**Hand-over: regional education authority, technical colleges**

The authority is tendering for identical training cells, 100 a year. Each is a self-driving wheeled robot carrying a six-axis collaborative arm and gripper, plus the table it docks at. Students teach it to fetch metal memory sticks (54 x 12 x 4.5 mm, 12 g) from the table, set them down on board, and drive off.

What the tender will hold us to:

- Robot at most 650 mm wide and 1,050 mm long with the arm tucked in. Level indoor floors with 10 mm door sills. Travel at 1 m/s.
- Complete set under 250 kg.
- Both work surfaces level with each other, 750 to 900 mm high, with at least 16 stick places on each. The table top must take a 300 N lean.
- Arm payload 5 kg at the tool face. Reach at least 750 mm from the arm's base axis at bench height, tool pointing down.
- Colleges own tools with an ISO 9409-1-50-4-M6 face and an 8-pin M8 plug, drawing 1.3 A at 24 V. These must fit.
- They also own arm stands: four M8 on a 132 mm circle, with two 8 mm dowels 110 mm apart. The arm must bolt to those.
- The gripper must also take teaching blocks up to 100 mm wide.
- 24 V supply, 300 W average, 3 hours per charge, IP20.
- Students walk all round it: EN ISO 3691-4 for the vehicle, ISO/TS 15066 for the arm, and an emergency stop in reach of anyone beside robot or table.
- The college technician changes battery and fuses with hand tools.

Our side: a machine builder's shop with turning, milling, sheet metal, welding and assembly. Regular suppliers cover castings, forgings, extrusions, plastics and rubber moulding, forming, printing, gears, springs, coating, circuit boards and cable sets.

## Design

**Three loads that set the sizes**

5 kg held far out tries to tip a narrow vehicle. A 10 mm sill must be climbed from rest. People will push, lean and get in the way. The rest is fitting parts round these.

**Driving over a sill without losing grip**

Two driven wheels near the middle and four castors let the robot turn on the spot. All six wheels are 125 across. Fixed drive wheels lose: with the front castors on a 10 sill, the chassis rises about 5 at the drive axle (10 x 308/610) and the tyres hang free. So each drive unit slides on two upright 16 mm rods under two springs, with 14 of droop and 20 of rise.

Each spring has a rate of 4.07 N/mm and is squeezed by 45, so it gives 183 N. With the unit's own weight a tyre presses with about 425 N. At a friction of 0.6 to 0.8 the pair pushes with 510 to 680 N. The sill needs about 0.65 of the load on the front castors, roughly 300 N. The motors give 2 x 12 N m / 0.0625 m = 384 N continuously. At 1,010 degrees a second the robot does 1.1 m/s.

**A backbone for the battery**

The drive wheels push up with 850 N between castors 610 apart. The 5 mm chassis plate has a battery opening there, and alone would bend about 6 mm. A folded steel channel, 166 wide and 106 deep, is welded underneath. It stiffens the plate and holds the battery low, 53 above the floor. The gearboxes hang lower, about 21 up, which still clears the sill.

**Where the arm stands, and what holds it down**

In the middle of the deck the arm would reach only about 440 past the nose, and it would take the tray's place. At the front, 318 ahead of the middle, it reaches about 760 past the nose. The price is that it stands 53 ahead of the trailing front castors' contact line.

Two 12 mm steel plates at the cabinet's rear answer that: 24 kg x 9.81 x 0.604 m = 142 N m. By estimate the castors then stay down up to 179 N m forward and 152 sideways. The loaded arm needs 110 held, and its controller stops the shoulder at 130. Without the plates only 37 forward would be left.

The cabinet is a welded frame of 2 mm steel tube with the deck at 820. The foot's bolts go through the deck into a 20 mm aluminium plate on two cross tubes.

**Six joints from two sizes**

Six tailored joints would mean six sets of castings and gears. Two modules, three of each, make 300 a year of either. Each has a frameless motor, a hollow strain wave gear with crossed roller bearing, two encoders and a brake.

| | Large | Small |
|---|---|---|
| Motor | 1.9 N m | 0.42 N m |
| At the joint (x 101 x 0.8) | 153 N m | 34 N m |
| Peak allowed | 150 N m | 28 N m |
| Continuous | 108 N m | 11 N m |
| Held, estimated | 110 N m | 9 N m |

The shoulder is therefore slightly over its continuous figure at full stretch. At 750 mm the load falls to about 80 N m. The peak is what the gear may take; for the robot's footing the arm controller stops the shoulder at 130 and the base joint at 80.

The brake is a star ring clamped between bronze washers, and a pin drops between its arms. It slips at 166 to 221 N m in a large joint. With the gear's loss a stop puts up to 277 on the gear, which bears 284 for a moment: so close that each brake's slip must be measured on the bench. Freeing a trapped person can take 500 to 700 N at the wrist, too much to count on; a hand release for the joint brakes has to be worked out.

The links are 425 and 392 long. The upper tube is 86 x 80, bored to 81 at its ends. There 277 N m, the most a slipping brake passes on, gives 21 MPa. The tubes are bonded and pinned, so that both ends stay parallel while the adhesive cures.

**Fingers, sticks and pockets**

Parallelogram fingers keep the pads parallel from shut to 110 open. A lead screw drives them and holds its grip without power. Each tray has 18 pockets with funnels that catch a stick 3 aside. These thin hollow shapes are printed in nylon.

**Meeting the table**

The table stands on rubber feet, and a steel lug inside each leg's foot takes an M8 floor screw. With dock bar and dock panel off, the holes are marked through the lugs and the table is moved aside for drilling. Screws, drop-in anchors and washers go in the box, but aren't all in the parts list yet; three washers fill the 5 under each lug. Loose, at 50 kg, the table would slide at 300 to 400 N; bolted down, it stays put, and anyone caught between gets the tyres' full push of up to 680 N. Either way the robot must stop by itself; the scanner fields for docking have yet to be worked out. Two buffers touch the nose; one is 7 longer, because the shell bulges on one side. Nothing guides the robot sideways, and it may park about 10 off, more than a pocket forgives. The arm's program must be shifted by the table's place as the scanners measure it.

The top is 4 mm stainless, which dips 0.6 mm under 300 N; 2 mm sheet would dip several times as much.

**Processes for a hundred a year**

- Frames are sawn from tube and welded; brackets are laser-cut and bent.
- The large covers are vacuum formed in ABS, which needs generous radii and 3 degrees of draft.
- Joint housings and elbow are sand cast in A356 and machined where parts fit.
- Lids are injection moulded in aluminium tools.
- Shafts, flanges, foot and tubes are turned; the gripper's case, links and fingers and the wheel carriers are milled.
- Bought: castors, gearmotors, gears, motors, bearings, scanners, cameras, battery and controllers.

**Power and wires**

A 24 V, 40 Ah pack holds 960 Wh, or 3.2 h at 300 W. Running the arm on 24 V would put 10 A through the thin wires in the joints. A converter makes 48 V and halves that. Four fine-stranded wires run from board to board through the hollow shafts, tied on both sides of each joint, so that a full turn twists only the loose length. The one cable outside the arm is the gripper's short loop.

Two scanners at opposite corners see 270 degrees each. A two-channel safety controller stops wheels and arm.

**Building it and getting back in**

The chassis is welded first, then takes castors, drives, battery, electronics and covers. The cabinet bolts to four posts with M10 screws. Joints are built on the bench, and the leads between them are threaded through before the couplings close. Rubber rings slide aside to show the coupling screws. For the battery, the side panels come off first, then cabinet and arm together: four screws, four plugs, and about 100 kg on a hoist.

**Check against the brief**

- Width and length: met, 580 and 918 over the stop button, with the upper arm upright and the forearm folded back. Side buttons like the rear one make it 631 wide (cabinet 455 + 2 x 88).
- Set mass: met, 189 kg plus 24 kg of balance plates.
- Speed: met, 1.1 m/s. Sill: not shown yet. The castors get over, but from rest the drive tyres must climb too, which takes a friction of 0.65, and it may be only 0.6. Grip must be measured, and a softer tyre chosen if it falls short.
- Surfaces: met, both at 820, with 18 places each. Lean: met with the table bolted down. Pushed level at its top edge, a loose one tips at about 130 N (490 N x 0.22 / 0.82). The floor screws supply the missing 138 N m (300 N x 0.82 m - 490 N x 0.22 m): the two on the lifting side pull 325 N together (138 N m / 0.424 m), which is little for M8 anchors in concrete. Whether the colleges may drill their floors has to be asked.
- Reach: met, about 890 with fingertips at bench level. Payload: met at 750 mm with its centre at the tool face. At full stretch it mustn't be held for long. Sideways the castors stay down only up to 152 N m, and the gear's full 150 would leave no margin. So the arm controller caps the shoulder at 130, and the tool, loaded or empty, at 0.5 m/s and 1.5 m/s², which slows the arm. The cap on torque alone wouldn't do: an empty arm flung from upright with 130 would lift the castors. Speeding up takes 52 N m at 5 m/s², so 16 at 1.5; with the 110 held that is 126. It also pushes the robot sideways with about 19 N at shoulder height (110 / 9.81 / 0.87 x 1.5). Even if both came at once, 130 N m + 19 N x 0.91 m = 147 N m. That is still close; to be tested, and if a castor lifts, both caps must come down.
- Tool face: met. Plug: the 8-pin M8 socket has the usual pin order; the colleges must confirm theirs. Arm stands: bolts and dowels fit, but the arm's lead comes out underneath, so a stand must be open in the middle; to be checked. Tool supply: 1.5 A, but its resettable fuse holds less when warm; to be tested. Below 1.3 A it needs a larger one.
- Gripper opening: met, 110.
- 24 V: met. 300 W and 3 hours: to be tested; an ageing pack falls short. At 80% of its capacity, the usual end of life, it lasts 2.6 h, so it must grow to at least 47 Ah. IP20: to be tested.
- Vehicle and arm safety standards: to be tested, once the joint brakes have a hand release. A brake stop on loss of power can lift the castors for a moment. A capacitor buffer must feed wheels, arm and safety controller until all is at rest, so that the brakes close only then; its size has to be worked out. After a blown arm fuse or in a dead joint they must still close at once, to catch the arm; whether the robot then stays upright is to be tested. Parked tyres hold 113 to 151 N m of yaw, and the wheel brakes about 130, so the base joint's full 150 could turn the robot. The arm controller caps that joint at 80; swinging the loaded tool at 1.5 m/s² needs only 16.
- Emergency stop: missed. The only button is at the robot's rear, out of reach from the table. More are needed on both the robot's sides, within the 650 width, and on the table, linked by safety-rated radio.
- Hand tools only: missed, since battery and fuses need a hoist. Battery and power unit must move up into the cabinet, behind a side panel; tipping has to be worked out again with that weight higher.
- Setting down sticks after docking: to be proved on the first cell. If the scanners can't place the table within 3, it needs a mark for the arm to touch.
- The tool lead twists by about 3,900 degrees a metre, at the limit for such wire; it needs a life test.

I have yet to work four changes into the model that follows: the capacitor buffer, the further stop buttons, the joints' hand release, and the move of battery and power unit, with the larger pack. All four hold up its release: the battery's move because the tender asks for it, the others because someone could be hurt.

design.py (build123d, millimetres) builds the pieces and their assembly, and ends with product, the parts list, where each made piece names the folder of its shop programs. Its other words: bodies: what moves as one, the first standing still; joins: how the copies of a body hold; joints: a tree, each at 0 in the pose drawn; stops: copies that meet at the end of a range; loops: pins that close a linkage; couples: gears, screws, belts and cables; rolls: how it runs on the floor; springs: their two ends; order: each copy with the way it comes from, and how far; show: about six seconds of the product at work; along: threaded on before the wire is fixed; yearly: how many are made in a year; spec: the ratings, loads, sizes and flows of such a product; drives: what moves each axis; tools: tool points with their payload; harnesses: wires and cables with their ends, holds and runs, cut to length; tolerances: datums, sizes and fits that matter, by piece. Part 1 of 6:

FILE: design.py
"""Mobile manipulator: a self-driving base, a cabinet, a six-axis collaborative arm with a two-finger gripper, and the table it docks at."""

import functools
import math
from collections import namedtuple
from types import SimpleNamespace

from build123d import *


# ---------------------------------------------------------------- sizes: standard parts
PITCH = {2: 0.4, 3: 0.5, 4: 0.7, 5: 0.8, 6: 1, 8: 1.25, 10: 1.5}
CLEAR = {2: 2.4, 3: 3.4, 4: 4.5, 5: 5.5, 6: 6.6, 8: 9, 10: 11}
KEY = {2: 1.5, 3: 2.5, 4: 3, 5: 4, 6: 5, 8: 6, 10: 8}
CAP_HEAD = {2: 3.8, 3: 5.5, 4: 7, 5: 8.5, 6: 10, 8: 13, 10: 16}  # ISO 4762
BUTTON_HEAD = {3: 5.7, 4: 7.6, 5: 9.5, 6: 10.5, 8: 14}  # ISO 7380
SUNK_HEAD = 2.24  # ISO 10642, in diameters
RIVET_NUT = {4: (6, 8, 6), 5: (7, 9, 7), 8: (11, 11, 10)}  # hole, length as set, length of thread
NUT = {4: (7, 3.2), 8: (14, 6.5)}  # flats and height: M4 to ISO 4032, M8 weld nut to DIN 929
FLANGE_NUT = {6: (10, 6, 14.2), 8: (13, 8, 17.9)}  # DIN 6923
CAP_NUT = (13, 6.4, 12.3, 16, 9.6)  # M8 to DIN 1587: flats and their height, dome and its height, length of thread
WELD_NUT_HOLE, WELD_NUT_COLLAR = 10.5, 0.9  # DIN 929
WASHER_M8, WASHER_M10, WIDE_WASHER_M6, STUD_L = (16, 8.4, 1.6), (20, 10.5, 2), (17, 6.4, 3), 12  # ISO 7089, DIN 7349, ISO 13918
PRESS = 0.02  # a hole for a pressed m6 pin is reamed so much under size

# ---------------------------------------------------------------- sizes: base (its nose points to +x)
CLEARANCE = 50
PLATE_Z, PLATE_T, PLATE_X, PLATE_Y = 156, 5, 371, 225
PLATE_TOP = PLATE_Z + PLATE_T
POST_X, POST_Y, POST_TOP, CAP_T, COLLAR_T = 310, 205, 358, 10, 3
TUBE, TUBE_WALL, TUBE_R = 30, 2, 3  # square tube of posts and frames
TUB_Y, TUB_T, TUB_X = 83, 3, 368
SHELL_X, SHELL_Y, SHELL_R, BULGE, BULGE_R, BULGE_FROM = 427, 271, 50, (452, 297), 54, (220, 80)
SHELL_LOW, SHELL_SHOULDER, SHELL_TOP, SHELL_EDGE, SHELL_DRAFT = 214, 314, 352, 8, 3
CROWN_X, CROWN_Y, CROWN_R, COVE_R = 388, 232, 18, 21
COVER_T, COVER_DRAFT, COVER_EDGE, COVER_LIP, COVER_WALL_TOP, COVER_SCREW_Z = 3, 3, 7, 2.5, 236, 226
SHELL_OPENINGS = [(-142, -175, 60, 30), (-278.5, -152.5, 37, 60)]
POST_OPENING, CAMERA_PITCH, CAMERA_Z, CAMERA_SLOT = 32, 78, 279, (47, 28)
BAND_LOW, BAND_TOP, SKIRT_Y, END_X, NOSE_X, NOSE_Y = 139, 183, 226, 372, 425, 100
SKIRT_OUTLINE = [(-338, BAND_LOW, 11), (-167, BAND_LOW, 72), (-167, CLEARANCE, 11), (185, CLEARANCE, 11), (185, BAND_LOW, 72), (369, BAND_LOW, 11),
                 (369, BAND_TOP, 11), (-338, BAND_TOP, 11)]
END_OUTLINE = [(-268, BAND_LOW, COVER_EDGE), (-NOSE_Y, BAND_LOW, 20), (-NOSE_Y, CLEARANCE, 20), (NOSE_Y, CLEARANCE, 20), (NOSE_Y, BAND_LOW, 20),
               (180, BAND_LOW, 11), (180, BAND_TOP, 11), (-268, BAND_TOP, COVER_EDGE)]
SKIRT_WALL, END_WALL, END_SCREWS, END_CORNER_R = (-318, 318), (-205, 140), (-190, 120), 42
WHEEL_NOTCH, COVER_WASHER, WASHER_SQUEEZE, TAPE_W, TAPE_T = (214, 17), (10, 4, 2), 0.4, 19, 1.1
SIDE_LIGHT, END_LIGHT, DIFFUSER_W, DIFFUSER_T, LED_W, LED_T = (-322, 345), (-228, 165), 27, 5, 6, 3
BULKHEAD_Y, BULKHEAD_T, BULKHEAD_TOP, BULKHEAD_SCREWS = (-205, 145), 2, 300, (-150, -15, 120)
WHEEL_D, WHEEL_W, TYRE_T, WHEEL_X, TRACK, AXLE_D = 125, 32, 10, -37, 445, 20
AXLE_Z = WHEEL_D / 2
CASTOR_X, CASTOR_Y, CASTOR_TRAIL, CASTOR_HOLES, CASTOR_PLATE_T = 305, 193, 40, (60, 46), 4  # a swinging tread clears the tub by 7
FORK_RAKE, FORK_JOGGLE, FORK_CREASES = 36, 2, (22, 34)
ROD_D, ROD_SPAN, ROD_Y, ROD_BRIDGE = 16, 176, 187, (50, 30, 10)
# Long ball bushes let a wheel follow the floor while it pushes. When its tyre slips, each takes 20 N m: 660 N on a row of balls that bears 1180.
BUSH_D, BUSH_L, BUSH_WAY = 28, 70, 30
CARRIER_L, CARRIER_W, CARRIER_LOW, CARRIER_HIGH, DROOP, BUMP = 214, 36, 70, 96, 14, 20  # a 20 sill under one pair of castors takes 10 of the droop
BUMP_STOP, BUMP_STOP_STUD = (30, PLATE_Z - CARRIER_HIGH - BUMP), (8, 12)
BUMP_SQUEEZE = 5  # the ball bushes rise into the rod bridges while the bump stop's rubber gives
HANGER_LOW, HANGER_T, HANGER_W, HANGER_LEG, HANGER_SCREWS = 52, 4, 36, 27, [(46, -9), (46, 9)]
# Two springs of 183 N and the drive's own weight press each tyre down with 425 N. At a friction of 0.6 to 0.8 the tyres push with 510 to 680 N; the front castors
# need 300 N to mount a 10 sill from rest, and 500 N for a 20 sill. Parked, the tyres hold 113 to 151 N m of yaw; the base joint is capped at 80, and swinging the loaded tool at 1.5 m/s2 takes 16.
# With the payload the castors keep 790 N. They stay down up to 179 N m forward and 152 N m sideways, against the loaded arm's 110 N m and the shoulder's cap of 130.
SPRING_D, SPRING_WIRE, SPRING_FREE, SPRING_COILS = 37.5, 3.2, 105, 6.5
HUB_SCREW_PCD, HUB_SCREW_N = 38, 8
MOTOR_TILT, GEARBOX, GEARBOX_W, GEARBOX_HOLES, GEARBOX_PILOT, MOTOR_D, MOTOR_END = 12, 74, 68, 44, 40, 62, 180
SCANNER_X, SCANNER_Y, SCANNER_R, SCANNER_TOP, SCANNER_BACK, SCANNER_SCREWS, SCANNER_ARM_T = 390, 235, 46, 300, 52, (362, 398), 4
SCANNER_ARM_SCREWS = (255, 280)
GUARD_R, GUARD_T, GUARD_GAP, GUARD_ROOT, GUARD_SCREWS = 50, 5, 2, (346, 370, 142), [(358, 155), (358, 180)]
BATTERY, BATTERY_X, STRAP_T, STRAP_W, STRAP_SCREW_Y, STRAP_X = (300, 150, 130), -175, 2, 256, 96, (-290, -60)
BATTERY_PLAY, BATTERY_BAND = 4, (5, 20)  # a foam band keeps the pack's case off the edge of its window
# Battery switch, charging socket and brake release stand on the rear bulkhead, behind a window in the shell.
SERVICE_Y, SERVICE_Z, SERVICE_PITCH, SERVICE_WINDOW = 20, 268, 55, (150, 50)
MAIN_SWITCH, MAIN_SWITCH_KNOB, MAIN_SWITCH_SCREWS = (56, 48, 42), (30, 32), 44
CONTACT, CONTACT_X, CONTACT_Y, CONTACT_SCREWS, CONTACT_PLATE = (60, 20, 5), 310, 22, (-2, 22), (100, 130, 5)
TERMINAL_X, TERMINAL_POST = -18, (8, 4.3, 5)
STAY, STAY_X, CATCH, CATCH_Z = (54, 36, 3), 140, (25, 25, 5.7), 126
BUTTON_D, BUTTON_DEPTH, BUTTON_Z, BUTTON_TURN, BUTTON_REACH, BUTTON_TAB_W = 19, 30, 198, 35, 28, 28
SONAR_X, SONAR_Z, SONAR_SCREWS = 357, 96, 52
GROMMET_HOLE, MOTOR_GROMMETS, TUB_GROMMET = 30, [(185, -140), (185, 140)], (165, 0)

# ---------------------------------------------------------------- sizes: cabinet, table, trays
CABINET_L, CABINET_W, PANEL_T, FLOOR_T, SILL_W = 765, 455, 1.5, 5, 40
DECK_Z, DECK_T, DECK_L, DECK_W, DECK_R = 820, 4, 805, 495, 25
FRAME_LOW, FRAME_TOP = POST_TOP + FLOOR_T, DECK_Z - DECK_T
FRAME_X, FRAME_Y = (CABINET_L - TUBE) / 2 - PANEL_T, (CABINET_W - TUBE) / 2 - PANEL_T  # middles of the uprights
CABINET_ROWS = (FRAME_LOW + TUBE / 2, (FRAME_LOW + FRAME_TOP) / 2, FRAME_TOP - TUBE / 2)
BACKING_T, BEARER_X, BEARER_BOLT_Y, DECK_STUDS = 20, (240, FRAME_X), 150, (-285, 95, 285)
STUD_HOLE, STUD_ACCESS = 12, 22  # a stud's weld flange has 2.2 of play each way in the welded frame
WEIGHT, WEIGHTS, WEIGHT_LOW, WEIGHT_BOLTS = (448, 300, 12), 2, 398, (430, 560)  # steel plates at the rear balance the arm, which stands ahead of the front castors
WEIGHT_NOTCH = (90, 84)  # room for the stop button's plug
LUG, LUG_T, LUG_HOLE = 50, 5, 22
FLOOR_GROMMETS, FLOOR_SCREW_X, STUD_MELT = [(-142, -170), (-278, -152)], 200, 0.02
STOP_BOX, STOP_Z, STOP_PITCH, STOP_SCREWS = (68, 114, 53), 642, 42, (48, 94)
FAN, FAN_T, FAN_HOLES, FAN_Z, VENT_SLOT, VENT_PITCH, VENT_ROWS = 80, 25, 71.5, 450, (56, 4), 8, 7
TABLE_X, TABLE_Y, TABLE_L, TABLE_W, TOP_X, TOP_L, TOP_W, TABLE_LOW = 695, 52, 442, 652, 689, 478, 696, 5
TABLE_FX, TABLE_FY = (TABLE_L - TUBE) / 2 - PANEL_T, (TABLE_W - TUBE) / 2 - PANEL_T
TABLE_ROWS, TOP_STUDS = (TABLE_LOW + 20, 282, 541, FRAME_TOP - TUBE / 2), (-230, 230)
TABLE_RAILS = (TABLE_ROWS[0], TABLE_ROWS[1], TABLE_ROWS[3])
ANCHOR_LUG, ANCHOR_HOLE = (TUBE, 40, 5), 11  # the hole leaves an M8 floor screw 1.5 of play each way
SHIELD_T, SHIELD_GAP, SHIELD_R = 4, 25, 30
DOCK_L, DOCK_SPAN, DOCK_BOLTS, DOCK_BLOCK, DOCK_NUT_Y = 390, 270, 160, (30, 50, 15), -12
BUFFER_D, BUFFER_L = 15, (20, 13)  # right and left: the shell bulges 7 on the left, and both bear at once
TRAY_AT, TRAY_PLATE, TRAY_COUNT, TRAY_PITCH = [(-131, -4), (694, 2)], (204, 214, 3), (6, 3), (33, 69)
HOLDER_FOOT, HOLDER_TOP, HOLDER_H, HOLDER_WALL, POCKET_Y, POCKET_FLOOR = (32, 68), (15, 24), 35, 1.6, -12, 4
POCKET_PLAY, FUNNEL, FUNNEL_Z = 0.5, 2.75, (19, 26)  # a pocket catches a stick that comes 3 aside
STICK, STICK_LEAN = (12, 4.5, 54), 11

# ---------------------------------------------------------------- sizes: arm
ARM_X, ARM_Y = 318, 0
SHOULDER_HEIGHT, UPPER_ARM, FOREARM, WRIST_OFFSET, TOOL_LENGTH = 89.2, 425, 392.25, 109.15, 82.3
POSE = (25.5, -17.5, 125.5, -26, -2, 25)  # J1 to J6; the arm stands upright at 0
JOINT_RANGE = 360
FOOT_D, FOOT_PCD, FOOT_SEAT, FOOT_BORE, FOOT_DOWEL_X = 149, 132, 5, 84, 55
SEAM_TILT, GASKET_T, GASKET_GAP, LID_WALL, BAND_W, RING_T = 20, 3, 2, 2.4, 2.5, 1.2
STANDOFF, BOARD_T, LINING_T, STAR_T, STAR_ARMS, SOLENOID_STROKE = 16, 1.6, 1, 2, 6, 3
# Rotor and output each carry a reflective code disc, read from the board by its own optical sensor, so that neither disturbs the other.
ENCODER_GAP, CODE_DISC_T, CODE_TRACK, HUB_THREAD_L, HUB_PITCH, TUBE_FLANGE_T = 2.7, 0.5, 2.3, 4, 0.75, 1.2
GUIDE_SUNK, PIN_CLEAR = 2, 0.6  # a block in a pocket takes the side load off each brake's pin
SEAL_W, SEAL_WEB, SEAL_LIP, SEAL_RIM, SEAL_RELIEF, STATOR_SEAT = 4, 1, 0.3, (2, 4), 0.5, 0.5  # the relief keeps the seal's carrier off the flexspline's diaphragm
O_RING, O_RING_GROOVE = 1.5, (1.25, 2)  # with the sealed front bearing inside it, it shuts the gear's grease off from the hollow shaft
TUBE_PLAY, BOARD_HOLE_GAP, TUBE_FLATS_L, WIRE_GUIDE_WALL, WIRE_TONGUE, MOUTH_BUSH_L, WIRE_GRIP_D = 0.02, 0.7, 3.5, 2, (1.2, 5), 5, 2
CLOCK_PIN, CLOCK_PIN_L, ODD_SCREW = 4, 6, 6  # pins clock the tubes; one screw of each coupling is off its pitch by so many degrees
BAND_STRETCH, RING_STRETCH = 1.8, 1  # seal bands and slide rings are made under size
BAND_LIP, BAND_LIP_INSET = 0.5, 1.5  # a seal band's greased lip is squeezed by the middle of the turning housing's end face
# Disc springs (bore, outside, thickness, free height) clamp the brake star between two bronze washers that are keyed to the shaft: 3 x 110 N in a large joint, 80 N in a small one.
# At a friction of 0.15 to 0.2 the joint slips at 166 to 221 and 28 to 37 N m, against held loads of 110 and 9 N m. Each brake is tested for this on the bench.
# With a fifth lost in the back-driven gear that is 277 and 46 N m at most, under the gears' momentary limits of 284 and 54 N m. A push of 500 N at the wrist moves the elbow.
DISC_SQUEEZE = 0.75  # of a disc's cone, where its force hardly changes with its height
FIT, BOND = 0.03, 0.06  # play of a pilot and of a bonded seat, off the inner part


def module(**sizes):
    """A joint module. Its axis is z, with the output at -z and the lid at +z; the branch leaves along +x at z = 0."""
    m = SimpleNamespace(**sizes)
    m.mouth = -m.out + BAND_W
    m.gear_seat = m.gear_face + m.gear_l
    m.front_bearing = m.gear_face + m.boss - m.bearing[2]
    m.flange_floor = m.gear_face - m.web
    m.socket = m.spigot + 0.5
    m.board = m.bulkhead_top + STANDOFF
    m.star = m.bulkhead_top + m.star_z
    m.disc_high = m.disc[3] - DISC_SQUEEZE * (m.disc[3] - m.disc[2])
    m.disc_seat = m.star - LINING_T - m.disc_high - (m.discs - 1) * m.disc[2]
    m.clip = m.disc_seat - m.clip_t
    m.journal, m.cam_seat = m.bearing[0] + 0.01, m.cam_bore + 0.03  # ground to m5 and r5
    m.hub_seat, m.hub_thread = m.star + STAR_T + LINING_T, m.bearing[0] - 1
    m.shaft_top = m.hub_seat + HUB_THREAD_L
    m.code_seat = m.board - ENCODER_GAP - CODE_DISC_T
    m.washer_seat, m.tube_thread, m.tube_neck = m.front_bearing - m.preload[3], m.wire_tube[0] - 2, m.wire_tube[0] - 1
    m.tube_seat, m.tube_end, m.tube_top = m.washer_seat - m.tube_pilot, m.flange_floor - m.tube_pilot, m.board + BOARD_T + TUBE_FLATS_L
    m.tongue = m.tube_top + WIRE_GUIDE_WALL
    m.stack_low, m.seal_seat, m.carrier_d = STATOR_SEAT - m.stack, m.gear_seat + SEAL_RELIEF, m.stator_d + 2 * SEAL_RIM[0]
    m.carrier_stop, m.o_ring = m.seal_seat + SEAL_RIM[1], m.front_bearing + m.bearing[2] / 2
    return m


LARGE = module(
    name="Large", r=59.5, out=64, branch=71.5, branch_r=58.5, seam=39, lid_top=61, lid_tilt=10, lid_r=55, lid_edge=9, blend=4,
    post_r=50, posts={45: (25, 8), 135: (15, 8), 225: (15, 8), 315: (25, 8)},  # angle: upper standoff, lid screw
    screw=4, spigot_d=100, spigot=11, radial=10, radial_l=12, cavity_d=86, web=11, boss=4, room_r=56, branch_room_r=41,
    gear=25, gear_d=110, gear_face=-59, gear_l=34, ring_l=24, gear_pcd=102, gear_n=12, gear_screw=30, spline_d=85, spline_pcd=77, spline_n=16, spline_screw=16,
    pilot_d=64, cam_bore=30, cam_l=12,
    stator_d=85, gap_d=63, stack=18, winding=5, rim=2, rotor_bore=32, collar_d=35, seal_d=42, bulkhead=7, bulkhead_top=16,
    bearing=(25, 37, 7), inner_ring=28.8, shaft_bore=20, wire_tube=(18, 13), tube_pitch=1, clip_t=1.2, clip_groove=23.9, key_flat=11.5,
    preload=(30.8, 36.6, 0.4, 1.6), disc=(25.5, 39.6, 0.5, 1.3), discs=3, star_r=(20, 24), star_arm=6, star_z=4,
    brake="Large brake", solenoid=(18, 13, 10), ears=18, pin_d=5, brake_notch=48,
    guide_name="Brake pin guide", guide=(8, 26, 12), guide_screw=(3, 16), guide_screws=17, tube_pilot=4, eye_d=6, mouth_d=10, plug_side=0,
    brake_angle=90, lead_angle=270, lead_r=36, lead_d=8, lead_out=1, encoder_d=(44, 34, 31), board_r=54, board_flat=42)
SMALL = module(
    name="Small", r=38, out=47, branch=47.65, branch_r=37.5, seam=27, lid_top=56, lid_tilt=0, lid_r=35, lid_edge=6, blend=3,
    post_r=28, posts={60: (20, 8), 180: (20, 8), 300: (20, 8)},
    screw=3, spigot_d=64, spigot=8.5, radial=8, radial_l=10, cavity_d=51, web=8, boss=3, room_r=35, branch_room_r=29,
    gear=14, gear_d=70, gear_face=-43, gear_l=23.5, ring_l=15, gear_pcd=64, gear_n=8, gear_screw=20, spline_d=50, spline_pcd=44, spline_n=8, spline_screw=12,
    pilot_d=36, cam_bore=19, cam_l=8,
    stator_d=50, gap_d=35, stack=14, winding=3.5, rim=1.5, rotor_bore=20, collar_d=22, seal_d=28, bulkhead=5, bulkhead_top=12,
    bearing=(17, 26, 5), inner_ring=19.9, shaft_bore=13, wire_tube=(12, 7.5), tube_pitch=0.75, clip_t=1, clip_groove=16.2, key_flat=7.7,
    preload=(21.4, 25.6, 0.3, 1.4), disc=(17.3, 27.7, 0.4, 1), discs=1, star_r=(13.85, 16.5), star_arm=3.5, star_z=3.5,
    brake="Brake", solenoid=(12, 11, 9), ears=16, pin_d=4, brake_notch=29.5,
    guide_name="Small brake pin guide", guide=(4, 20, 10), guide_screw=(2, 12), guide_screws=15, tube_pilot=3, eye_d=4.5, mouth_d=6, plug_side=180,
    brake_angle=120, lead_angle=240, lead_r=22, lead_d=6, lead_out=2.5, encoder_d=(38, 28, 25), board_r=32, board_flat=26)
RATIO = 101  # 100 to 1 gear with the flexspline held and the toothed ring as output
SHOULDER_OFFSET, WRIST_LINK = LARGE.out + LARGE.branch, SMALL.out + SMALL.branch
ELBOW_OFFSET = SHOULDER_OFFSET + WRIST_LINK - WRIST_OFFSET
ELBOW_RIM, ELBOW_BRANCH, ELBOW_WAIST, ELBOW_BACK, ELBOW_WALL = ELBOW_OFFSET - LARGE.out, 72, 28, 44, 4.5
UPPER_D, UPPER_BORE, TUBE_BRANCH, FLANGE_T, FLANGE_PCD, FLANGE_N, FLANGE_PILOT, SLEEVE_L = 86, 80, 68, 7, 103, 16, 88, 22
UPPER_L = UPPER_ARM - 2 * (TUBE_BRANCH + FLANGE_T)
FORE_D, FORE_BORE, FORE_COLLAR = 75, 70, 2.5
UPPER_SEAT, FORE_SEAT = 81, 71  # bored for the bonded sleeves
# The forearm's tube is bonded and pinned on a sleeve that is cast in one with the elbow. A slipping brake puts 226 N m on it: 12 MPa in the sleeve, 1.4 MPa of shear in the bond.
ELBOW_SLEEVE, ELBOW_SLEEVE_BORE = 40, 58
FORE_L = FOREARM - SMALL.branch - ELBOW_BRANCH - FORE_COLLAR
TOOL_FACE_D, TOOL_BOSS, TOOL_RECESS, TOOL_PCD = 63, 6.5, (31.5, 6), 50  # ISO 9409-1-50-4-M6
TOOL_ROOM_D, TOOL_FLOOR, TOOL_WELL, TOOL_BOARD_R, TOOL_BOARD_SCREWS, TOOL_SPACER = 58, 12.8, (34, 10), 24, 40, 2.5
SOCKET_Z, SOCKET_ANGLE, SOCKET_SEAT, SOCKET_PITCH = -17, -90, 36.5, 1
TOOL_PINS = "TOOL_A TOOL_B IN_1 IN_0 +24V_TOOL OUT_1 OUT_0 GND"  # the usual 8-pin M8 tool port, with RS-485 on pins 1 and 2

# ---------------------------------------------------------------- sizes: gripper (z from the tool face, the fingers part along x)
BRACKET_D, BRACKET_T, CHEEK_T, CHEEK_W, CHEEK_Z, CHEEK_SCREWS, NECK = 66, 6.5, 5, 28, 33, 13, 48
CASE_T, HEAD_T, HEAD_Z = 30, 25, 96
CASE_OUTLINE = [(NECK / 2, 14, 4), (NECK / 2, 50, 12), (28, 60, 12), (28, 86, 12), (31, 104, 10), (13, 130, 6)]
CASE_SCREWS = [(x, z) for x in (-21, 21) for z in (59, 85)]
OUTER_PIVOT, INNER_PIVOT, LINK_L, LINK_W, LINK_T, LINK_PLAY, LEVER, PIN_D, LEVER_PIN_D = (17, 105), (7.5, 121.5), 55, 8, 12, 0.2, 11, 4, 3
LINK_SHUT, LINK_OPEN, PAD_X, FINGER_W, BLADE_W, FINGER_TIP = -2, 76, 5.5, 20, 14, 35
LINK_MID = (LINK_SHUT + LINK_OPEN) / 2
LINK_ANGLE = math.degrees(math.asin((STICK[1] / 2 - 0.15 + PAD_X - INNER_PIVOT[0]) / LINK_L))  # shut on a stick, which dents the pads
GRIP_MOTOR_D, GRIP_GEARBOX, GRIP_MOTOR_Z, GRIP_SCREW, GRIP_CABLE_Z = 22, 24, (22, 66, 80), 5, 26
CROSSHEAD = (24, 18)
CHEEK_PIN, CHEEK_PIN_L, CHEEK_PIN_Y, GRIP_GROMMET = 4, 10, 10, (8, 3.8, 2)

# ---------------------------------------------------------------- bought boxes: middle, size, and the sockets on top as name: (x, y, plug)
Unit = namedtuple("Unit", "at size sockets")
UNITS = {
    "Power unit": Unit((-180, -128, PLATE_TOP), (150, 84, 45), {
        "battery": (-55, 22, "XT90"), "charge": (25, 25, "XT60"), "drive": (58, 0, "XT90"), "top": (35, -25, "XT60"), "computer": (52, 28, "Micro-Fit 2"),
        "router": (0, 28, "Micro-Fit 2"), "safety": (-22, 28, "Micro-Fit 2"), "front lights": (60, -28, "JST XH 3"), "rear lights": (-62, -5, "JST XH 3"),
        "button": (-40, -28, "JST XH 2"), "charger": (-10, -8, "XT30"), "battery data": (66, 30, "JST XH 4"), "data": (40, 14, "Micro-Fit 2x2")}),
    "Safety controller": Unit((-180, 128, PLATE_TOP), (150, 84, 45), {
        "power": (-22, -28, "Micro-Fit 2"), "front scanner": (5, 25, "M12 8"), "rear scanner": (-58, -22, "M12 8"), "contactor": (55, -28, "Micro-Fit 2x2"),
        "stop": (-58, 22, "Micro-Fit 2x3"), "arm": (-30, 22, "Micro-Fit 2x4"), "net": (25, 0, "RJ45"), "release": (-40, -2, "JST XH 2"),
        "wheel stop": (25, -28, "Micro-Fit 2x7"), "speed 1": (55, 13, "Micro-Fit 2x3"), "speed 2": (55, 30, "Micro-Fit 2x4")}),
    "Contactor pair": Unit((30, -128, PLATE_TOP), (100, 70, 55), {"in": (-32, 0, "XT90"), "out": (32, 10, "XT90"), "coil": (-10, 22, "Micro-Fit 2x2")}),
    "Router": Unit((30, 128, PLATE_TOP), (100, 84, 28), {"power": (-35, -28, "Micro-Fit 2"), "safety": (-30, 0, "RJ45"), "computer": (35, -10, "RJ45"),
                                                         "arm": (0, -22, "RJ45")}),
    "Wheel controller": Unit((65, 0, PLATE_TOP), (110, 140, 35), {
        "power": (-10, -40, "XT90"), "motor 1": (40, -52, "MR60"), "motor 2": (40, 52, "MR60"), "signal 1": (40, -25, "Micro-Fit 2x4"),
        "signal 2": (40, 25, "Micro-Fit 2x5"), "usb": (20, 0, "USB-C"), "stop": (-5, 45, "Micro-Fit 2x7")}),
    "Computer": Unit((262, 0, PLATE_TOP), (116, 116, 40), {
        "power": (-42, -42, "Micro-Fit 2"), "net": (-40, 42, "RJ45"), "usb": (-45, 0, "USB-C"), "camera 1": (0, -39, "USB-C"), "camera 2": (0, 39, "USB-C"),
        "sonar": (-45, 20, "JST XH 4"), "data": (-24, -50, "Micro-Fit 2x2")}),
    "Arm controller": Unit((10, 90, FRAME_LOW), (450, 170, 150), {
        "power": (150, -60, "XT60"), "arm": (200, -30, "M12 power"), "safety": (-200, -55, "Micro-Fit 2x4"), "net": (-165, -55, "RJ45"),
        "fan": (205, -68, "JST XH 2")}),
    "Converter": Unit((110, -95, FRAME_LOW), (295, 127, 41), {"in": (-125, 0, "XT60"), "out": (50, 0, "XT60")}),
    "Isolator": Unit((-130, -70, FRAME_LOW), (70, 50, 70), {"in": (-18, 0, "XT60"), "out": (18, 0, "XT60")}),
}
EAR, EAR_T, SOCKET_H, TIE_MOUNT, TIE_MOUNT_H = 12, 2, 4, 19, 4.5
SOCKET_SIZE = {"XT90": (24, 13), "XT60": (18, 11), "XT30": (13, 8), "MR60": (23, 11), "RJ45": (16, 15), "USB-C": (13, 8), "Micro-Fit 2": (9, 9),
               **{f"Micro-Fit 2x{n}": (4 + 3 * n, 9) for n in range(2, 8)}, "JST XH 2": (9, 7), "JST XH 3": (11, 7), "JST XH 4": (14, 7)}


# ================================================================ features that many pieces share
UP = (Align.CENTER, Align.CENTER, Align.MIN)
DOWN = (Align.CENTER, Align.CENTER, Align.MAX)
X, Y, Z = Vector(1, 0, 0), Vector(0, 1, 0), Vector(0, 0, 1)
SIDES = (-1, 1)
# kind: "drill", "ream" or "tap"; head: (diameter, depth) of a counterbore, or the diameter of a countersink
Bore = namedtuple("Bore", "at along d depth kind blind head", defaults=("drill", False, None))


def frame(origin, x, z):
    return Plane(origin, x_dir=x, z_dir=z).location


def polar(r, angle, z=0):
    return Vector(r * math.cos(math.radians(angle)), r * math.sin(math.radians(angle)), z)


def angles(count, first=0):
    return [first + 360 * k / count for k in range(count)]


def four(length, width):
    return [(i * length / 2, j * width / 2) for i in SIDES for j in SIDES]


def run_out(d):
    """How far the core hole of a blind thread goes past it."""
    return 2 * PITCH[d]


def drill(bores):
    """Cuts the bores out of the piece that is being built."""
    cutters = []
    for b in bores:
        mouth = Plane(b.at, z_dir=b.along)
        cutters.append(Solid.make_cylinder(b.d / 2, b.depth, mouth))
        if b.kind == "tap" and b.blind:
            cutters.append(Solid.make_cylinder((b.d - PITCH[b.d]) / 2, run_out(b.d), mouth.offset(b.depth)))
        if isinstance(b.head, tuple):
            cutters.append(Solid.make_cylinder(b.head[0] / 2, b.head[1], mouth))
        elif b.head:
            cutters.append(Solid.make_cone(b.head / 2, b.d / 4, b.head / 2 - b.d / 4, mouth))
    if cutters:
        add(cutters, mode=Mode.SUBTRACT)


def chamfered(points):
    """The corners of a turned section (r, z), with a chamfer at each that has a third number."""
    out = []
    for k, p in enumerate(points):
        here = Vector(*p[:2])
        ends = [here + (Vector(*q[:2]) - here).normalized() * p[2] for q in (points[k - 1], points[(k + 1) % len(points)])] if len(p) > 2 else [here]
        out += [(v.X, v.Y) for v in ends]
    return out


def outline(points, plane=Plane.XY, inset=0):
    """A sketch through corners (u, v) or (u, v, radius); an inset needs them counter-clockwise."""
    bends = []
    for k, p in enumerate(points):
        here = Vector(*p[:2])
        a, b = (here - Vector(*points[k - 1][:2])).normalized(), (Vector(*points[(k + 1) % len(points)][:2]) - here).normalized()
        left = math.copysign(1, a.cross(b).Z)
        here += (Z.cross(a) + Z.cross(b)) * (inset / (1 + a.dot(b)))
        r = p[2] - left * inset if len(p) > 2 else 0
        reach = r * abs(a.cross(b).Z) / (1 + a.dot(b))
        bends.append((here - a * reach, here + b * reach, -left * r))
    with BuildSketch(plane) as sketch:
        with BuildLine():
            for k, (start, end, r) in enumerate(bends):
                if (start - bends[k - 1][1]).length > 1e-6:
                    Line(bends[k - 1][1], start)
                if r:
                    RadiusArc(start, end, r)
        make_face()
    return sketch.sketch


def both_sides(half):
    return half + [(-p[0], *p[1:]) for p in half[::-1]]


def half_section(points):
    return outline(chamfered(points), Plane.XZ)


def ring_section(outer, inner, low, high, edge=0):
    return [(d / 2, z, edge)[:3 if edge else 2] for d, z in ((inner, low), (outer, low), (outer, high), (inner, high))]


def folded_section(line, t):
    """The edge of a bent sheet in the xz plane: the metal lies left of the line, and bends have an inside radius of one thickness."""
    ways = [(Vector(*b) - Vector(*a)).normalized() for a, b in zip(line, line[1:])]
    near, far = [], []
    for p, a, b in zip(line, ways[:1] + ways, ways + ways[-1:]):
        q, turn = Vector(*p) + (Z.cross(a) + Z.cross(b)) * (t / (1 + a.dot(b))), round(a.cross(b).Z)
        near.append((*p, 2 * t if turn > 0 else t) if turn else p)
        far.append((q.X, q.Y, t if turn > 0 else 2 * t) if turn else (q.X, q.Y))
    return outline(near + far[::-1], Plane.XZ)


def turned(section, bores=()):
    with BuildPart() as piece:
        revolve(half_section(section), Axis.Z)
        drill(bores)
    return piece.part


def plate(length, width, t, r, bores=()):
    with BuildPart() as piece:
        with BuildSketch():
            RectangleRounded(length, width, r)
        extrude(amount=t)
        drill(bores)
    return piece.part


def square_tube(start, end, bores=(), width=TUBE):
    """Along z; width lies along x."""
    with BuildPart() as piece:
        with BuildSketch(Plane.XY.offset(start)):
            RectangleRounded(width, TUBE, TUBE_R)
            RectangleRounded(width - 2 * TUBE_WALL, TUBE - 2 * TUBE_WALL, TUBE_R - TUBE_WALL, mode=Mode.SUBTRACT)
        extrude(amount=end - start)
        drill(bores)
    return piece.part


def through(spots, d, t, kind="drill", head=None):
    """Bores down through a plate that lies on z = 0."""
    return [Bore(Vector(x, y, t), -Z, d, t, kind, False, head) for x, y in spots]


def in_wall(side, z, d=RIVET_NUT[4][0], half=TUBE / 2):
    """A hole in one wall of a square tube; most take a rivet nut."""
    return Bore(side * half + Z * z, -side, d, TUBE_WALL)


def bolt_way(side, z, d, access):
    """A bolt's hole in one wall, and the way for its nut or head and the tool in the other."""
    return [in_wall(side, z, d), in_wall(-side, z, access)]


# ================================================================ standard parts
def make_screw(kind, d, length):
    r = d / 2
    tip = [(r, -length, min(0.12 * d, 0.6))]
    if kind == "Cap":
        top, head = d, [(r, 0), (CAP_HEAD[d] / 2, 0), (CAP_HEAD[d] / 2, d, 0.09 * d)]
    elif kind == "Countersunk":
        top, head = 0, [(r, r - SUNK_HEAD * r), (SUNK_HEAD * r, 0)]
    elif kind == "Tapping":
        top, head, tip = 0.83 * d, [(r, 0), (0.94 * d, 0), (0.94 * d, 0.83 * d, 0.2 * d)], [(0.2 * r, -length), (r, 0.8 * d - length)]
    else:
        rim = BUTTON_HEAD[d] / 2
        top, head = 0.55 * d, [(r, 0), (rim, 0), (rim, 0.08 * d), (0.9 * rim, 0.22 * d), (0.42 * rim, 0.55 * d)]
    with BuildPart() as screw:
        revolve(half_section([(0, -length), *tip, *head, (0, top)]), Axis.Z)
        with BuildSketch(Plane.XY.offset(top)):
            RegularPolygon((KEY[d] if kind == "Cap" else 0.62 * d) / 2, 6, major_radius=False)
        extrude(amount=-(0.55 if kind == "Cap" else 0.35) * d, mode=Mode.SUBTRACT)
    return screw.part


def hexagon(flats, height, d, hole, stud=0):
    """A nut or standoff on z = 0, with a thread so deep from above and a stud below."""
    with BuildPart() as piece:
        with BuildSketch():
            RegularPolygon(flats / 2, 6, major_radius=False)
        extrude(amount=height)
        if stud:
            Cylinder(d / 2, stud, align=DOWN)
        with Locations((0, 0, height)):
            Hole(d / 2, hole)
    return piece.part


def make_nut(d):
    return hexagon(*NUT[d], d, NUT[d][1])


def make_weld_nut():
    nut = make_nut(8)
    with BuildPart() as piece:
        add(nut)
        revolve(half_section(ring_section(WELD_NUT_HOLE - 0.1, 8.4, -WELD_NUT_COLLAR, 0)), Axis.Z)  # centring collar
    return piece.part


def make_flange_nut(d):
    flats, height, flange = FLANGE_NUT[d]
    nut = hexagon(flats, height, d, height)
    with BuildPart() as piece:
        add(nut)
        revolve(half_section([(d / 2, 0), (flange / 2, 0), (flange / 2, 1.1), (flats / 2 - 0.2, 2.1), (d / 2, 2.1)]), Axis.Z)
    return piece.part


def make_rivet_nut(d):
    """As set, from the sheet's face along z."""
    hole, length, thread = RIVET_NUT[d]
    return turned([(d / 2 + 0.3, 0), (hole / 2, 0), (hole / 2, length), (d / 2, length), (d / 2, length - thread), (d / 2 + 0.3, length - thread)])


STANDOFF_STUD = {3: 6, 4: 10}


def make_standoff(d, length):
    return hexagon({3: 5.5, 4: 7}[d], length, d, 2 * d + 1, STANDOFF_STUD[d])


def make_dowel(d, length, bores=()):
    return turned([(0, 0), (d / 2, 0, 0.1 * d), (d / 2, length, 0.1 * d), (0, length)], bores)


def make_sleeve(outer, inner, length):
    return turned(ring_section(outer, inner, 0, length))


def make_weld_stud():
    return turned([(0, 0), (3.75, 0), (3.75, 1, 0.25), (3, 1), (3, STUD_L, 0.6), (0, STUD_L)])


def make_cap_nut():
    flats, height, dome, top, thread = CAP_NUT
    nut = hexagon(flats, height, 8, height)
    with BuildPart() as piece:
        add(nut)
        Cylinder(dome / 2, top, align=UP)
        fillet(piece.edges().sort_by(Axis.Z)[-1], dome / 2 - 0.25)
        Cylinder(4, thread, align=UP, mode=Mode.SUBTRACT)
    return piece.part


def make_buffer(d, length, stud_d=4, stud_l=10):
    return turned([(0, -stud_l), (stud_d / 2, -stud_l), (stud_d / 2, 0), (d / 2, 0), (d / 2, length, 2), (0, length)])


def make_grommet(hole, bore, t):
    r, lip = hole / 2, min(2, hole / 6)
    return turned([(bore / 2, -lip, lip / 3), (r + lip, -lip, lip / 3), (r + lip, 0), (r, 0), (r, t), (r + lip, t), (r + lip, t + lip, lip / 3),
                   (bore / 2, t + lip, lip / 3)])


def make_wave_washer(inner, outer, t, high):
    """Three waves, at their working height."""
    rims = [Edge.make_spline([polar(d / 2, a, (high - t) / 2 * (1 + math.cos(math.radians(3 * a)))) for a in angles(36)], periodic=True)
            for d in (inner, outer)]
    with BuildPart() as piece:
        extrude(Face.make_surface_from_curves(*rims), t, dir=Z)
    return piece.part


def make_disc_spring(m):
    """At its working height."""
    (inner, outer, t, _), high = m.disc, m.disc_high
    return turned([(inner / 2, 0), (inner / 2 + 0.3, 0), (outer / 2, high - t), (outer / 2, high), (outer / 2 - 0.3, high), (inner / 2, t)])


def make_tie_mount():
    with BuildPart() as piece:
        with BuildSketch():
            RectangleRounded(TIE_MOUNT, TIE_MOUNT, 2)
        extrude(amount=1.5)
        Box(8, 6, TIE_MOUNT_H, align=UP)
        with Locations((0, 0, 1.5)):
            Box(4.2, 8, 1.7, align=UP, mode=Mode.SUBTRACT)
    return piece.part


def unit_screws(name):
    (x, y, _), (length, width, _), _ = UNITS[name]
    spots = four(length + EAR, width - 20)
    return [(x + u, y + v) for u, v in (spots if length > 200 else spots[::3])]


def make_unit(name):
    """A bought box of electronics with two mounting ears, ribbed sides and its sockets."""
    (x, y, _), (length, width, height), sockets = UNITS[name]
    with BuildPart() as box:
        with BuildSketch():
            RectangleRounded(length, width, 3)
        extrude(amount=height)
        Box(length + 2 * EAR, width - 6, EAR_T, align=UP)
        with Locations((0, 0, height / 2)), GridLocations(length / 8, width, 7, 2):
            Box(length / 16, 3, 0.6 * height, mode=Mode.SUBTRACT)
        for u, v, plug in sockets.values():
            with Locations((u, v, height)):
                if plug in SOCKET_SIZE:
                    Box(*SOCKET_SIZE[plug], SOCKET_H, align=UP)
                else:
                    Cylinder(8, SOCKET_H, align=UP)
        drill(through([(u - x, v - y) for u, v in unit_screws(name)], CLEAR[4], EAR_T))
    return box.part


# ================================================================ base: chassis
ENDS = [Rot(0, 0, 0), Rot(0, 0, 180)]  # covers, bulkheads and scanners are the same after half a turn
POSTS, CASTORS = four(2 * POST_X, 2 * POST_Y), four(2 * CASTOR_X, 2 * CASTOR_Y)
HANGERS = [Pos(WHEEL_X + i * ROD_SPAN / 2, j * ROD_Y) * Rot(0, 0, 90 - 90 * i) for j in SIDES for i in SIDES]
BULKHEAD_FOOT = END_X - 15
TUB_FLOOR = CLEARANCE + TUB_T
BATTERY_PAD, PAD_SQUEEZE = (150, 120, 10), 3
BATTERY_TOP = TUB_FLOOR + BATTERY[2] + BATTERY_PAD[2] - PAD_SQUEEZE
BASE_UNITS = [name for name, unit in UNITS.items() if unit.at[2] == PLATE_TOP]
CABINET_UNITS = [name for name in UNITS if name not in BASE_UNITS]


def plan(place, x, y):
    return tuple((place * Pos(x, y)).position)[:2]


CASTOR_BOLTS = [(x + u, y + v) for x, y in CASTORS for u, v in four(*CASTOR_HOLES)]
CHASSIS_TAPS = (through([plan(at, *spot) for at in HANGERS for spot in HANGER_SCREWS], 5, PLATE_T, "tap")
                + through([plan(end, *spot) for end in ENDS for spot in GUARD_SCREWS], 8, PLATE_T, "tap")
                + through([plan(end, BULKHEAD_FOOT, y) for end in ENDS for y in BULKHEAD_SCREWS] + [(x, j * STRAP_SCREW_Y) for x in STRAP_X for j in SIDES]
                          + [spot for name in BASE_UNITS for spot in unit_screws(name)], 4, PLATE_T, "tap"))


def make_chassis_plate():
    with BuildPart() as piece:
        with BuildSketch() as flat:
            RectangleRounded(2 * PLATE_X, 2 * PLATE_Y, 10)
            with Locations((SCANNER_X, SCANNER_Y), (-SCANNER_X, -SCANNER_Y)):
                Circle(SCANNER_R + 3, mode=Mode.SUBTRACT)
            with Locations((BATTERY_X, 0)):  # the battery drops through into the tub
                RectangleRounded(BATTERY[0] + 2 * BATTERY_PLAY, BATTERY[1] + 2 * BATTERY_PLAY, 8, mode=Mode.SUBTRACT)
            with Locations(*MOTOR_GROMMETS, TUB_GROMMET):
                Circle(GROMMET_HOLE / 2, mode=Mode.SUBTRACT)
            with Locations(*CASTOR_BOLTS):
                Circle(WELD_NUT_HOLE / 2, mode=Mode.SUBTRACT)
            with Locations(*[plan(at, 0, 0) for at in HANGERS]):  # the ball bushes rise through it
                Circle(BUSH_WAY / 2, mode=Mode.SUBTRACT)
        extrude(amount=PLATE_T)
        drill(CHASSIS_TAPS)
    return piece.part


TUB_LINE = [(-TUB_Y, PLATE_Z), (-TUB_Y, CLEARANCE), (TUB_Y, CLEARANCE), (TUB_Y, PLATE_Z)]
CONTACT_PLATE_SCREWS = four(CONTACT_PLATE[0] - 20, CONTACT_PLATE[1] - 20)
TUB_TAPS = ([Bore(Vector(v, CONTACT_X + u, TUB_FLOOR), -Z, 3, TUB_T, "tap") for u, v in CONTACT_PLATE_SCREWS]
            + [Bore(Vector(i * TUB_Y, SONAR_X, SONAR_Z + k * SONAR_SCREWS / 2), X * -i, 3, TUB_T, "tap") for i in SIDES for k in SIDES])


def make_battery_tub():
    """The backbone: a channel along its own y, welded under the chassis plate."""
    with BuildPart() as piece:
        extrude(folded_section(TUB_LINE, TUB_T), TUB_X, both=True)
        with BuildSketch(Plane.XY.offset(CLEARANCE)), Locations((0, CONTACT_X)):  # window for the charging contacts
            RectangleRounded(2 * CONTACT_Y + CONTACT[1] + 14, CONTACT[0] + 14, 4)
        extrude(amount=TUB_T, mode=Mode.SUBTRACT)
        drill(TUB_TAPS + [Bore(Vector(TUB_Y, SONAR_X, SONAR_Z), -X, 12, 2 * TUB_Y)])
    return piece.part


POST_BORES = [in_wall(side, COVER_SCREW_Z) for side in (Y, -Y)] + [in_wall(X, z) for z in SCANNER_ARM_SCREWS]
CAP_TAPS = through([(0, 0)], 10, CAP_T, "tap")  # M10 x 1.5-6H mount for the top module


def make_load_post():
    return square_tube(PLATE_TOP, POST_TOP - CAP_T, POST_BORES)


def make_post_cap():
    return plate(TUBE, TUBE, CAP_T, TUBE_R, CAP_TAPS)


def make_shell_rest():
    """A fork round the post, on which the shell lies."""
    gap = TUBE / 2 + 0.1
    with BuildPart() as piece:
        extrude(outline([(-30, -21, 3), (30, -21, 3), (30, 12, 3), (gap, 12), (gap, -gap, TUBE_R), (-gap, -gap, TUBE_R), (-gap, 12), (-30, 12, 3)]),
                COLLAR_T, dir=Z)
    return piece.part


STAY_LINE = [(0, PLATE_Z - STAY[0]), (0, PLATE_Z), (-STAY[0], PLATE_Z)]
STAYS = [end * at for end in ENDS for at in (Pos(NOSE_X - COVER_T - CATCH[2], 0), *[Pos(i * STAY_X, SHELL_Y - COVER_T - CATCH[2]) * Rot(0, 0, 90)
        for i in SIDES])]


def make_cover_stay():
    """It backs a lower cover against kicks, and holds it by a pair of mushroom-head pads."""
    with BuildPart() as piece:
        extrude(folded_section(STAY_LINE, STAY[2]), STAY[1] / 2, both=True)
    return piece.part


BUTTON_AT = frame((-POST_X - TUBE / 2 - PLATE_T * math.sin(math.radians(BUTTON_TURN)), POST_Y + 9, BUTTON_Z), polar(1, 180 + BUTTON_TURN),
                  polar(1, 90 + BUTTON_TURN)) * Pos(BUTTON_REACH, 0)


def make_button_tab():
    """It stands aslant across the rear left corner, welded to the post."""
    half = BUTTON_TAB_W / 2
    with BuildPart() as piece:
        extrude(outline([(-BUTTON_REACH, -half), (half, -half, 4), (half, half, 4), (-BUTTON_REACH, half)]), PLATE_T, dir=Z)
        Hole(BUTTON_D / 2 + 0.2)
    return piece.part


def make_power_button():
    r = BUTTON_D / 2
    with BuildPart() as piece:
        revolve(half_section([(0, -BUTTON_DEPTH), (r - 1, -BUTTON_DEPTH), (r - 1, -16), (r, -16), (r, 0), (11, 0), (11, 2, 0.8), (7.25, 2), (7.25, 2.3),
                              (0, 2.3)]), Axis.Z)
        with Locations((0, 0, -BUTTON_DEPTH)), GridLocations(r, 0, 2, 1):  # solder tabs
            Box(0.5, 2.8, 7, align=DOWN)
    return piece.part


BULKHEAD_LINE = [(END_X - 24, PLATE_TOP), (END_X, PLATE_TOP), (END_X, BULKHEAD_TOP)]
BULKHEAD_BORES = [Bore(Vector(END_X, y, COVER_SCREW_Z), -X, RIVET_NUT[4][0], BULKHEAD_T) for y in END_SCREWS]
CAMERA_Y, CAMERA, CAMERA_SCREWS = [j * CAMERA_PITCH / 2 for j in SIDES], (66, 28, 44), 45


MAIN_SWITCH_AT = frame((END_X - BULKHEAD_T, SERVICE_Y, SERVICE_Z), Y, X)
MAIN_SWITCH_TAPS = [Bore(X * (i * MAIN_SWITCH_SCREWS / 2), -Z, 4, 9, "tap") for i in SIDES]
RELEASE_AT, CHARGER_AT = (frame((END_X, SERVICE_Y + j * SERVICE_PITCH, SERVICE_Z), Y, X) for j in SIDES)


def bulkhead(holes):
    """holes: y, z and diameter."""
    with BuildPart() as piece:
        extrude(Pos(0, BULKHEAD_Y[0]) * folded_section(BULKHEAD_LINE, BULKHEAD_T), BULKHEAD_Y[1] - BULKHEAD_Y[0], dir=Y)
        drill(BULKHEAD_BORES + [Bore(Vector(BULKHEAD_FOOT, y, PLATE_TOP), Z, 5, BULKHEAD_T) for y in BULKHEAD_SCREWS])
        drill([Bore(Vector(END_X, y, z), -X, d, BULKHEAD_T) for y, z, d in holes])
    return piece.part


def make_bulkhead():
    return bulkhead([(y + k * CAMERA_SCREWS / 2, CAMERA_Z, CLEAR[3] if k else 18) for y in CAMERA_Y for k in (-1, 0, 1)])


def make_rear_bulkhead():
    return bulkhead([(SERVICE_Y, SERVICE_Z, MAIN_SWITCH_KNOB[0] + 2)]
                    + [(SERVICE_Y + j * v, SERVICE_Z, d) for j in SIDES for v, d in ((MAIN_SWITCH_SCREWS / 2, CLEAR[4]), (SERVICE_PITCH, BUTTON_D + 0.4))])


def make_battery_switch():
    d, length = MAIN_SWITCH_KNOB
    with BuildPart() as piece:
        with BuildSketch():
            RectangleRounded(*MAIN_SWITCH[:2], 4)
        extrude(amount=-MAIN_SWITCH[2])
        Cylinder(d / 2, length / 2, align=UP)
        with BuildSketch():  # handle, with an eye for a padlock
            SlotOverall(d - 1, 9, rotation=90)
        extrude(amount=length)
        drill(MAIN_SWITCH_TAPS + [Bore(Vector(5, 0, 0.75 * length), -X, 7, 10)])
    return piece.part


def make_charging_socket():
    r = BUTTON_D / 2
    return turned([(0, -22), (r - 1, -22), (r - 1, -16), (r, -16), (r, 0), (12, 0), (12, 3, 0.8), (r, 3), (r, 12, 0.5), (r - 2, 12), (r - 2, 4), (0, 4)])

def make_scanner_guard():
    """It stands 4 beyond the scanner and doesn't touch it, so that a low blow goes into the chassis."""
    back, front, root = GUARD_ROOT
    x, low, high = SCANNER_X + GUARD_R, SCANNER_Y - GUARD_R, SCANNER_Y + GUARD_R
    with BuildPart() as piece:
        extrude(outline([(back, root, 5), (front, root, 5), (front, low), (x, low, GUARD_R), (x, high, GUARD_R), (back, high, SCANNER_X - back)]), GUARD_T, dir=Z)
        drill(through(GUARD_SCREWS, CLEAR[8], GUARD_T))
    return piece.part


SCANNER_ARM_LINE = [(SCANNER_SCREWS[1] + 10, SCANNER_TOP + SCANNER_ARM_T), (POST_X + TUBE / 2, SCANNER_TOP + SCANNER_ARM_T),
                    (POST_X + TUBE / 2, SCANNER_ARM_SCREWS[0] - 10)]


def make_scanner_bracket():
    with BuildPart() as piece:
        extrude(folded_section(SCANNER_ARM_LINE, SCANNER_ARM_T), TUBE / 2, both=True)
        drill([Bore(Vector(x, 0, SCANNER_TOP), Z, 5, SCANNER_ARM_T) for x in SCANNER_SCREWS] + [Bore(Vector(POST_X + TUBE / 2, 0, z), X, 5, SCANNER_ARM_T)
                for z in SCANNER_ARM_SCREWS])
    return piece.part


STRAP_NOTCH, STRAP_Y = (204, 10), BATTERY[1] / 2 + BATTERY_BAND[0] + 1
STRAP_HALF = [(STRAP_Y, BATTERY_TOP), (STRAP_Y, PLATE_TOP), (STRAP_SCREW_Y + 9, PLATE_TOP)]
STRAP_LINE = [(-u, z) for u, z in STRAP_HALF[::-1]] + STRAP_HALF


def make_battery_strap():
    with BuildPart() as piece:
        extrude(folded_section(STRAP_LINE, STRAP_T), STRAP_W / 2, both=True)
        with Locations((0, 0, PLATE_TOP)):  # it stands on four feet
            Box(3 * STRAP_SCREW_Y, *STRAP_NOTCH, align=UP, mode=Mode.SUBTRACT)
        drill([Bore(Vector(i * STRAP_SCREW_Y, BATTERY_X - x, PLATE_TOP), Z, 5.5, STRAP_T) for i in SIDES for x in STRAP_X])
        drill([Bore(Vector(BATTERY_SOCKET.Y, -BATTERY_SOCKET.X, BATTERY_TOP), Z, 40, STRAP_T)])
    return piece.part


CONTACT_TAPS = through([(x, 0) for x in (TERMINAL_X, *CONTACT_SCREWS)], 4, CONTACT[2], "tap")
CONTACT_FIXINGS, TERMINALS = ([(x, j * CONTACT_Y) for x in row for j in SIDES] for row in (CONTACT_SCREWS, [TERMINAL_X]))


def make_contact_plate():
    return plate(*CONTACT_PLATE, 5, [b for spots, d in ((CONTACT_PLATE_SCREWS, 3.8), (CONTACT_FIXINGS, CLEAR[4]), (TERMINALS, TERMINAL_POST[0] + 1))
                                     for b in through(spots, d, CONTACT_PLATE[2])])


def make_charging_contact():
    return plate(*CONTACT, 4, CONTACT_TAPS)


BATTERY_SOCKET, BATTERY_DATA = (Vector(x, y, BATTERY[2] + SOCKET_H) for x, y in ((-65, -20), (138, -50)))


def make_battery():
    with BuildPart() as piece:
        Box(*BATTERY, align=UP)
        fillet(piece.edges(), 5)
        with Locations(BATTERY_SOCKET):
            Box(*SOCKET_SIZE["XT90"], SOCKET_H, align=DOWN)
        with Locations(BATTERY_DATA):
            Box(*SOCKET_SIZE["JST XH 4"][::-1], SOCKET_H, align=DOWN)
    return piece.part


def make_battery_foam_band():
    t, width = BATTERY_BAND
    with BuildPart() as piece:
        with BuildSketch():
            RectangleRounded(BATTERY[0] + 2 * t, BATTERY[1] + 2 * t, 5 + t)
            RectangleRounded(*BATTERY[:2], 5, mode=Mode.SUBTRACT)
        extrude(amount=width / 2, both=True)
    return piece.part


# ================================================================ base: sprung wheel drives
ROD_LOW, ROD_TOP, GEARBOX_GRIP = HANGER_LOW + HANGER_T, PLATE_TOP + BUMP_SQUEEZE, 20
HANGER_LINE = [(-14, HANGER_LOW), (HANGER_LEG, HANGER_LOW), (HANGER_LEG, PLATE_Z - HANGER_T), (HANGER_LEG + 31, PLATE_Z - HANGER_T)]
ROD_SECTION = [(0, ROD_LOW), (ROD_D / 2, ROD_LOW, 0.8), (ROD_D / 2, ROD_TOP, 0.5), (0, ROD_TOP)]  # precision shaft 16 h6
ROD_TAPS = [Bore(Z * ROD_LOW, Z, 8, 16, "tap", True), Bore(Z * ROD_TOP, -Z, 8, 16, "tap", True)]
GEARBOX_SCREWS = [tuple(polar(GEARBOX_HOLES / math.sqrt(2), a))[:2] for a in angles(4, 45)]
CARRIER_HALF = [(34, -34, 10), (34, CARRIER_LOW - AXLE_Z, 12), (CARRIER_L / 2, CARRIER_LOW - AXLE_Z, 2), (CARRIER_L / 2, CARRIER_HIGH - AXLE_Z, 2)]
CARRIER_OUTLINE = CARRIER_HALF + [(-u, v, r) for u, v, r in CARRIER_HALF[::-1]]
CARRIER_SCREW_HOLES = through(GEARBOX_SCREWS, CLEAR[6], CARRIER_W, head=(11, CARRIER_W - GEARBOX_GRIP))
CARRIER_BUSH_SEATS = [Bore(Vector(i * ROD_SPAN / 2, CARRIER_HIGH - AXLE_Z, CARRIER_W / 2), -Y, BUSH_D, CARRIER_HIGH - CARRIER_LOW, head=BUSH_D + 1) for i in SIDES]
BUMP_STOP_TAP = Bore(Vector(0, CARRIER_HIGH - AXLE_Z, CARRIER_W / 2), -Y, BUMP_STOP_STUD[0], CARRIER_HIGH - AXLE_Z - GEARBOX_PILOT / 2 + 0.5, "tap")
HUB_LOW = (TRACK - WHEEL_W) / 2 - ROD_Y + CARRIER_W / 2  # from the gearbox's face
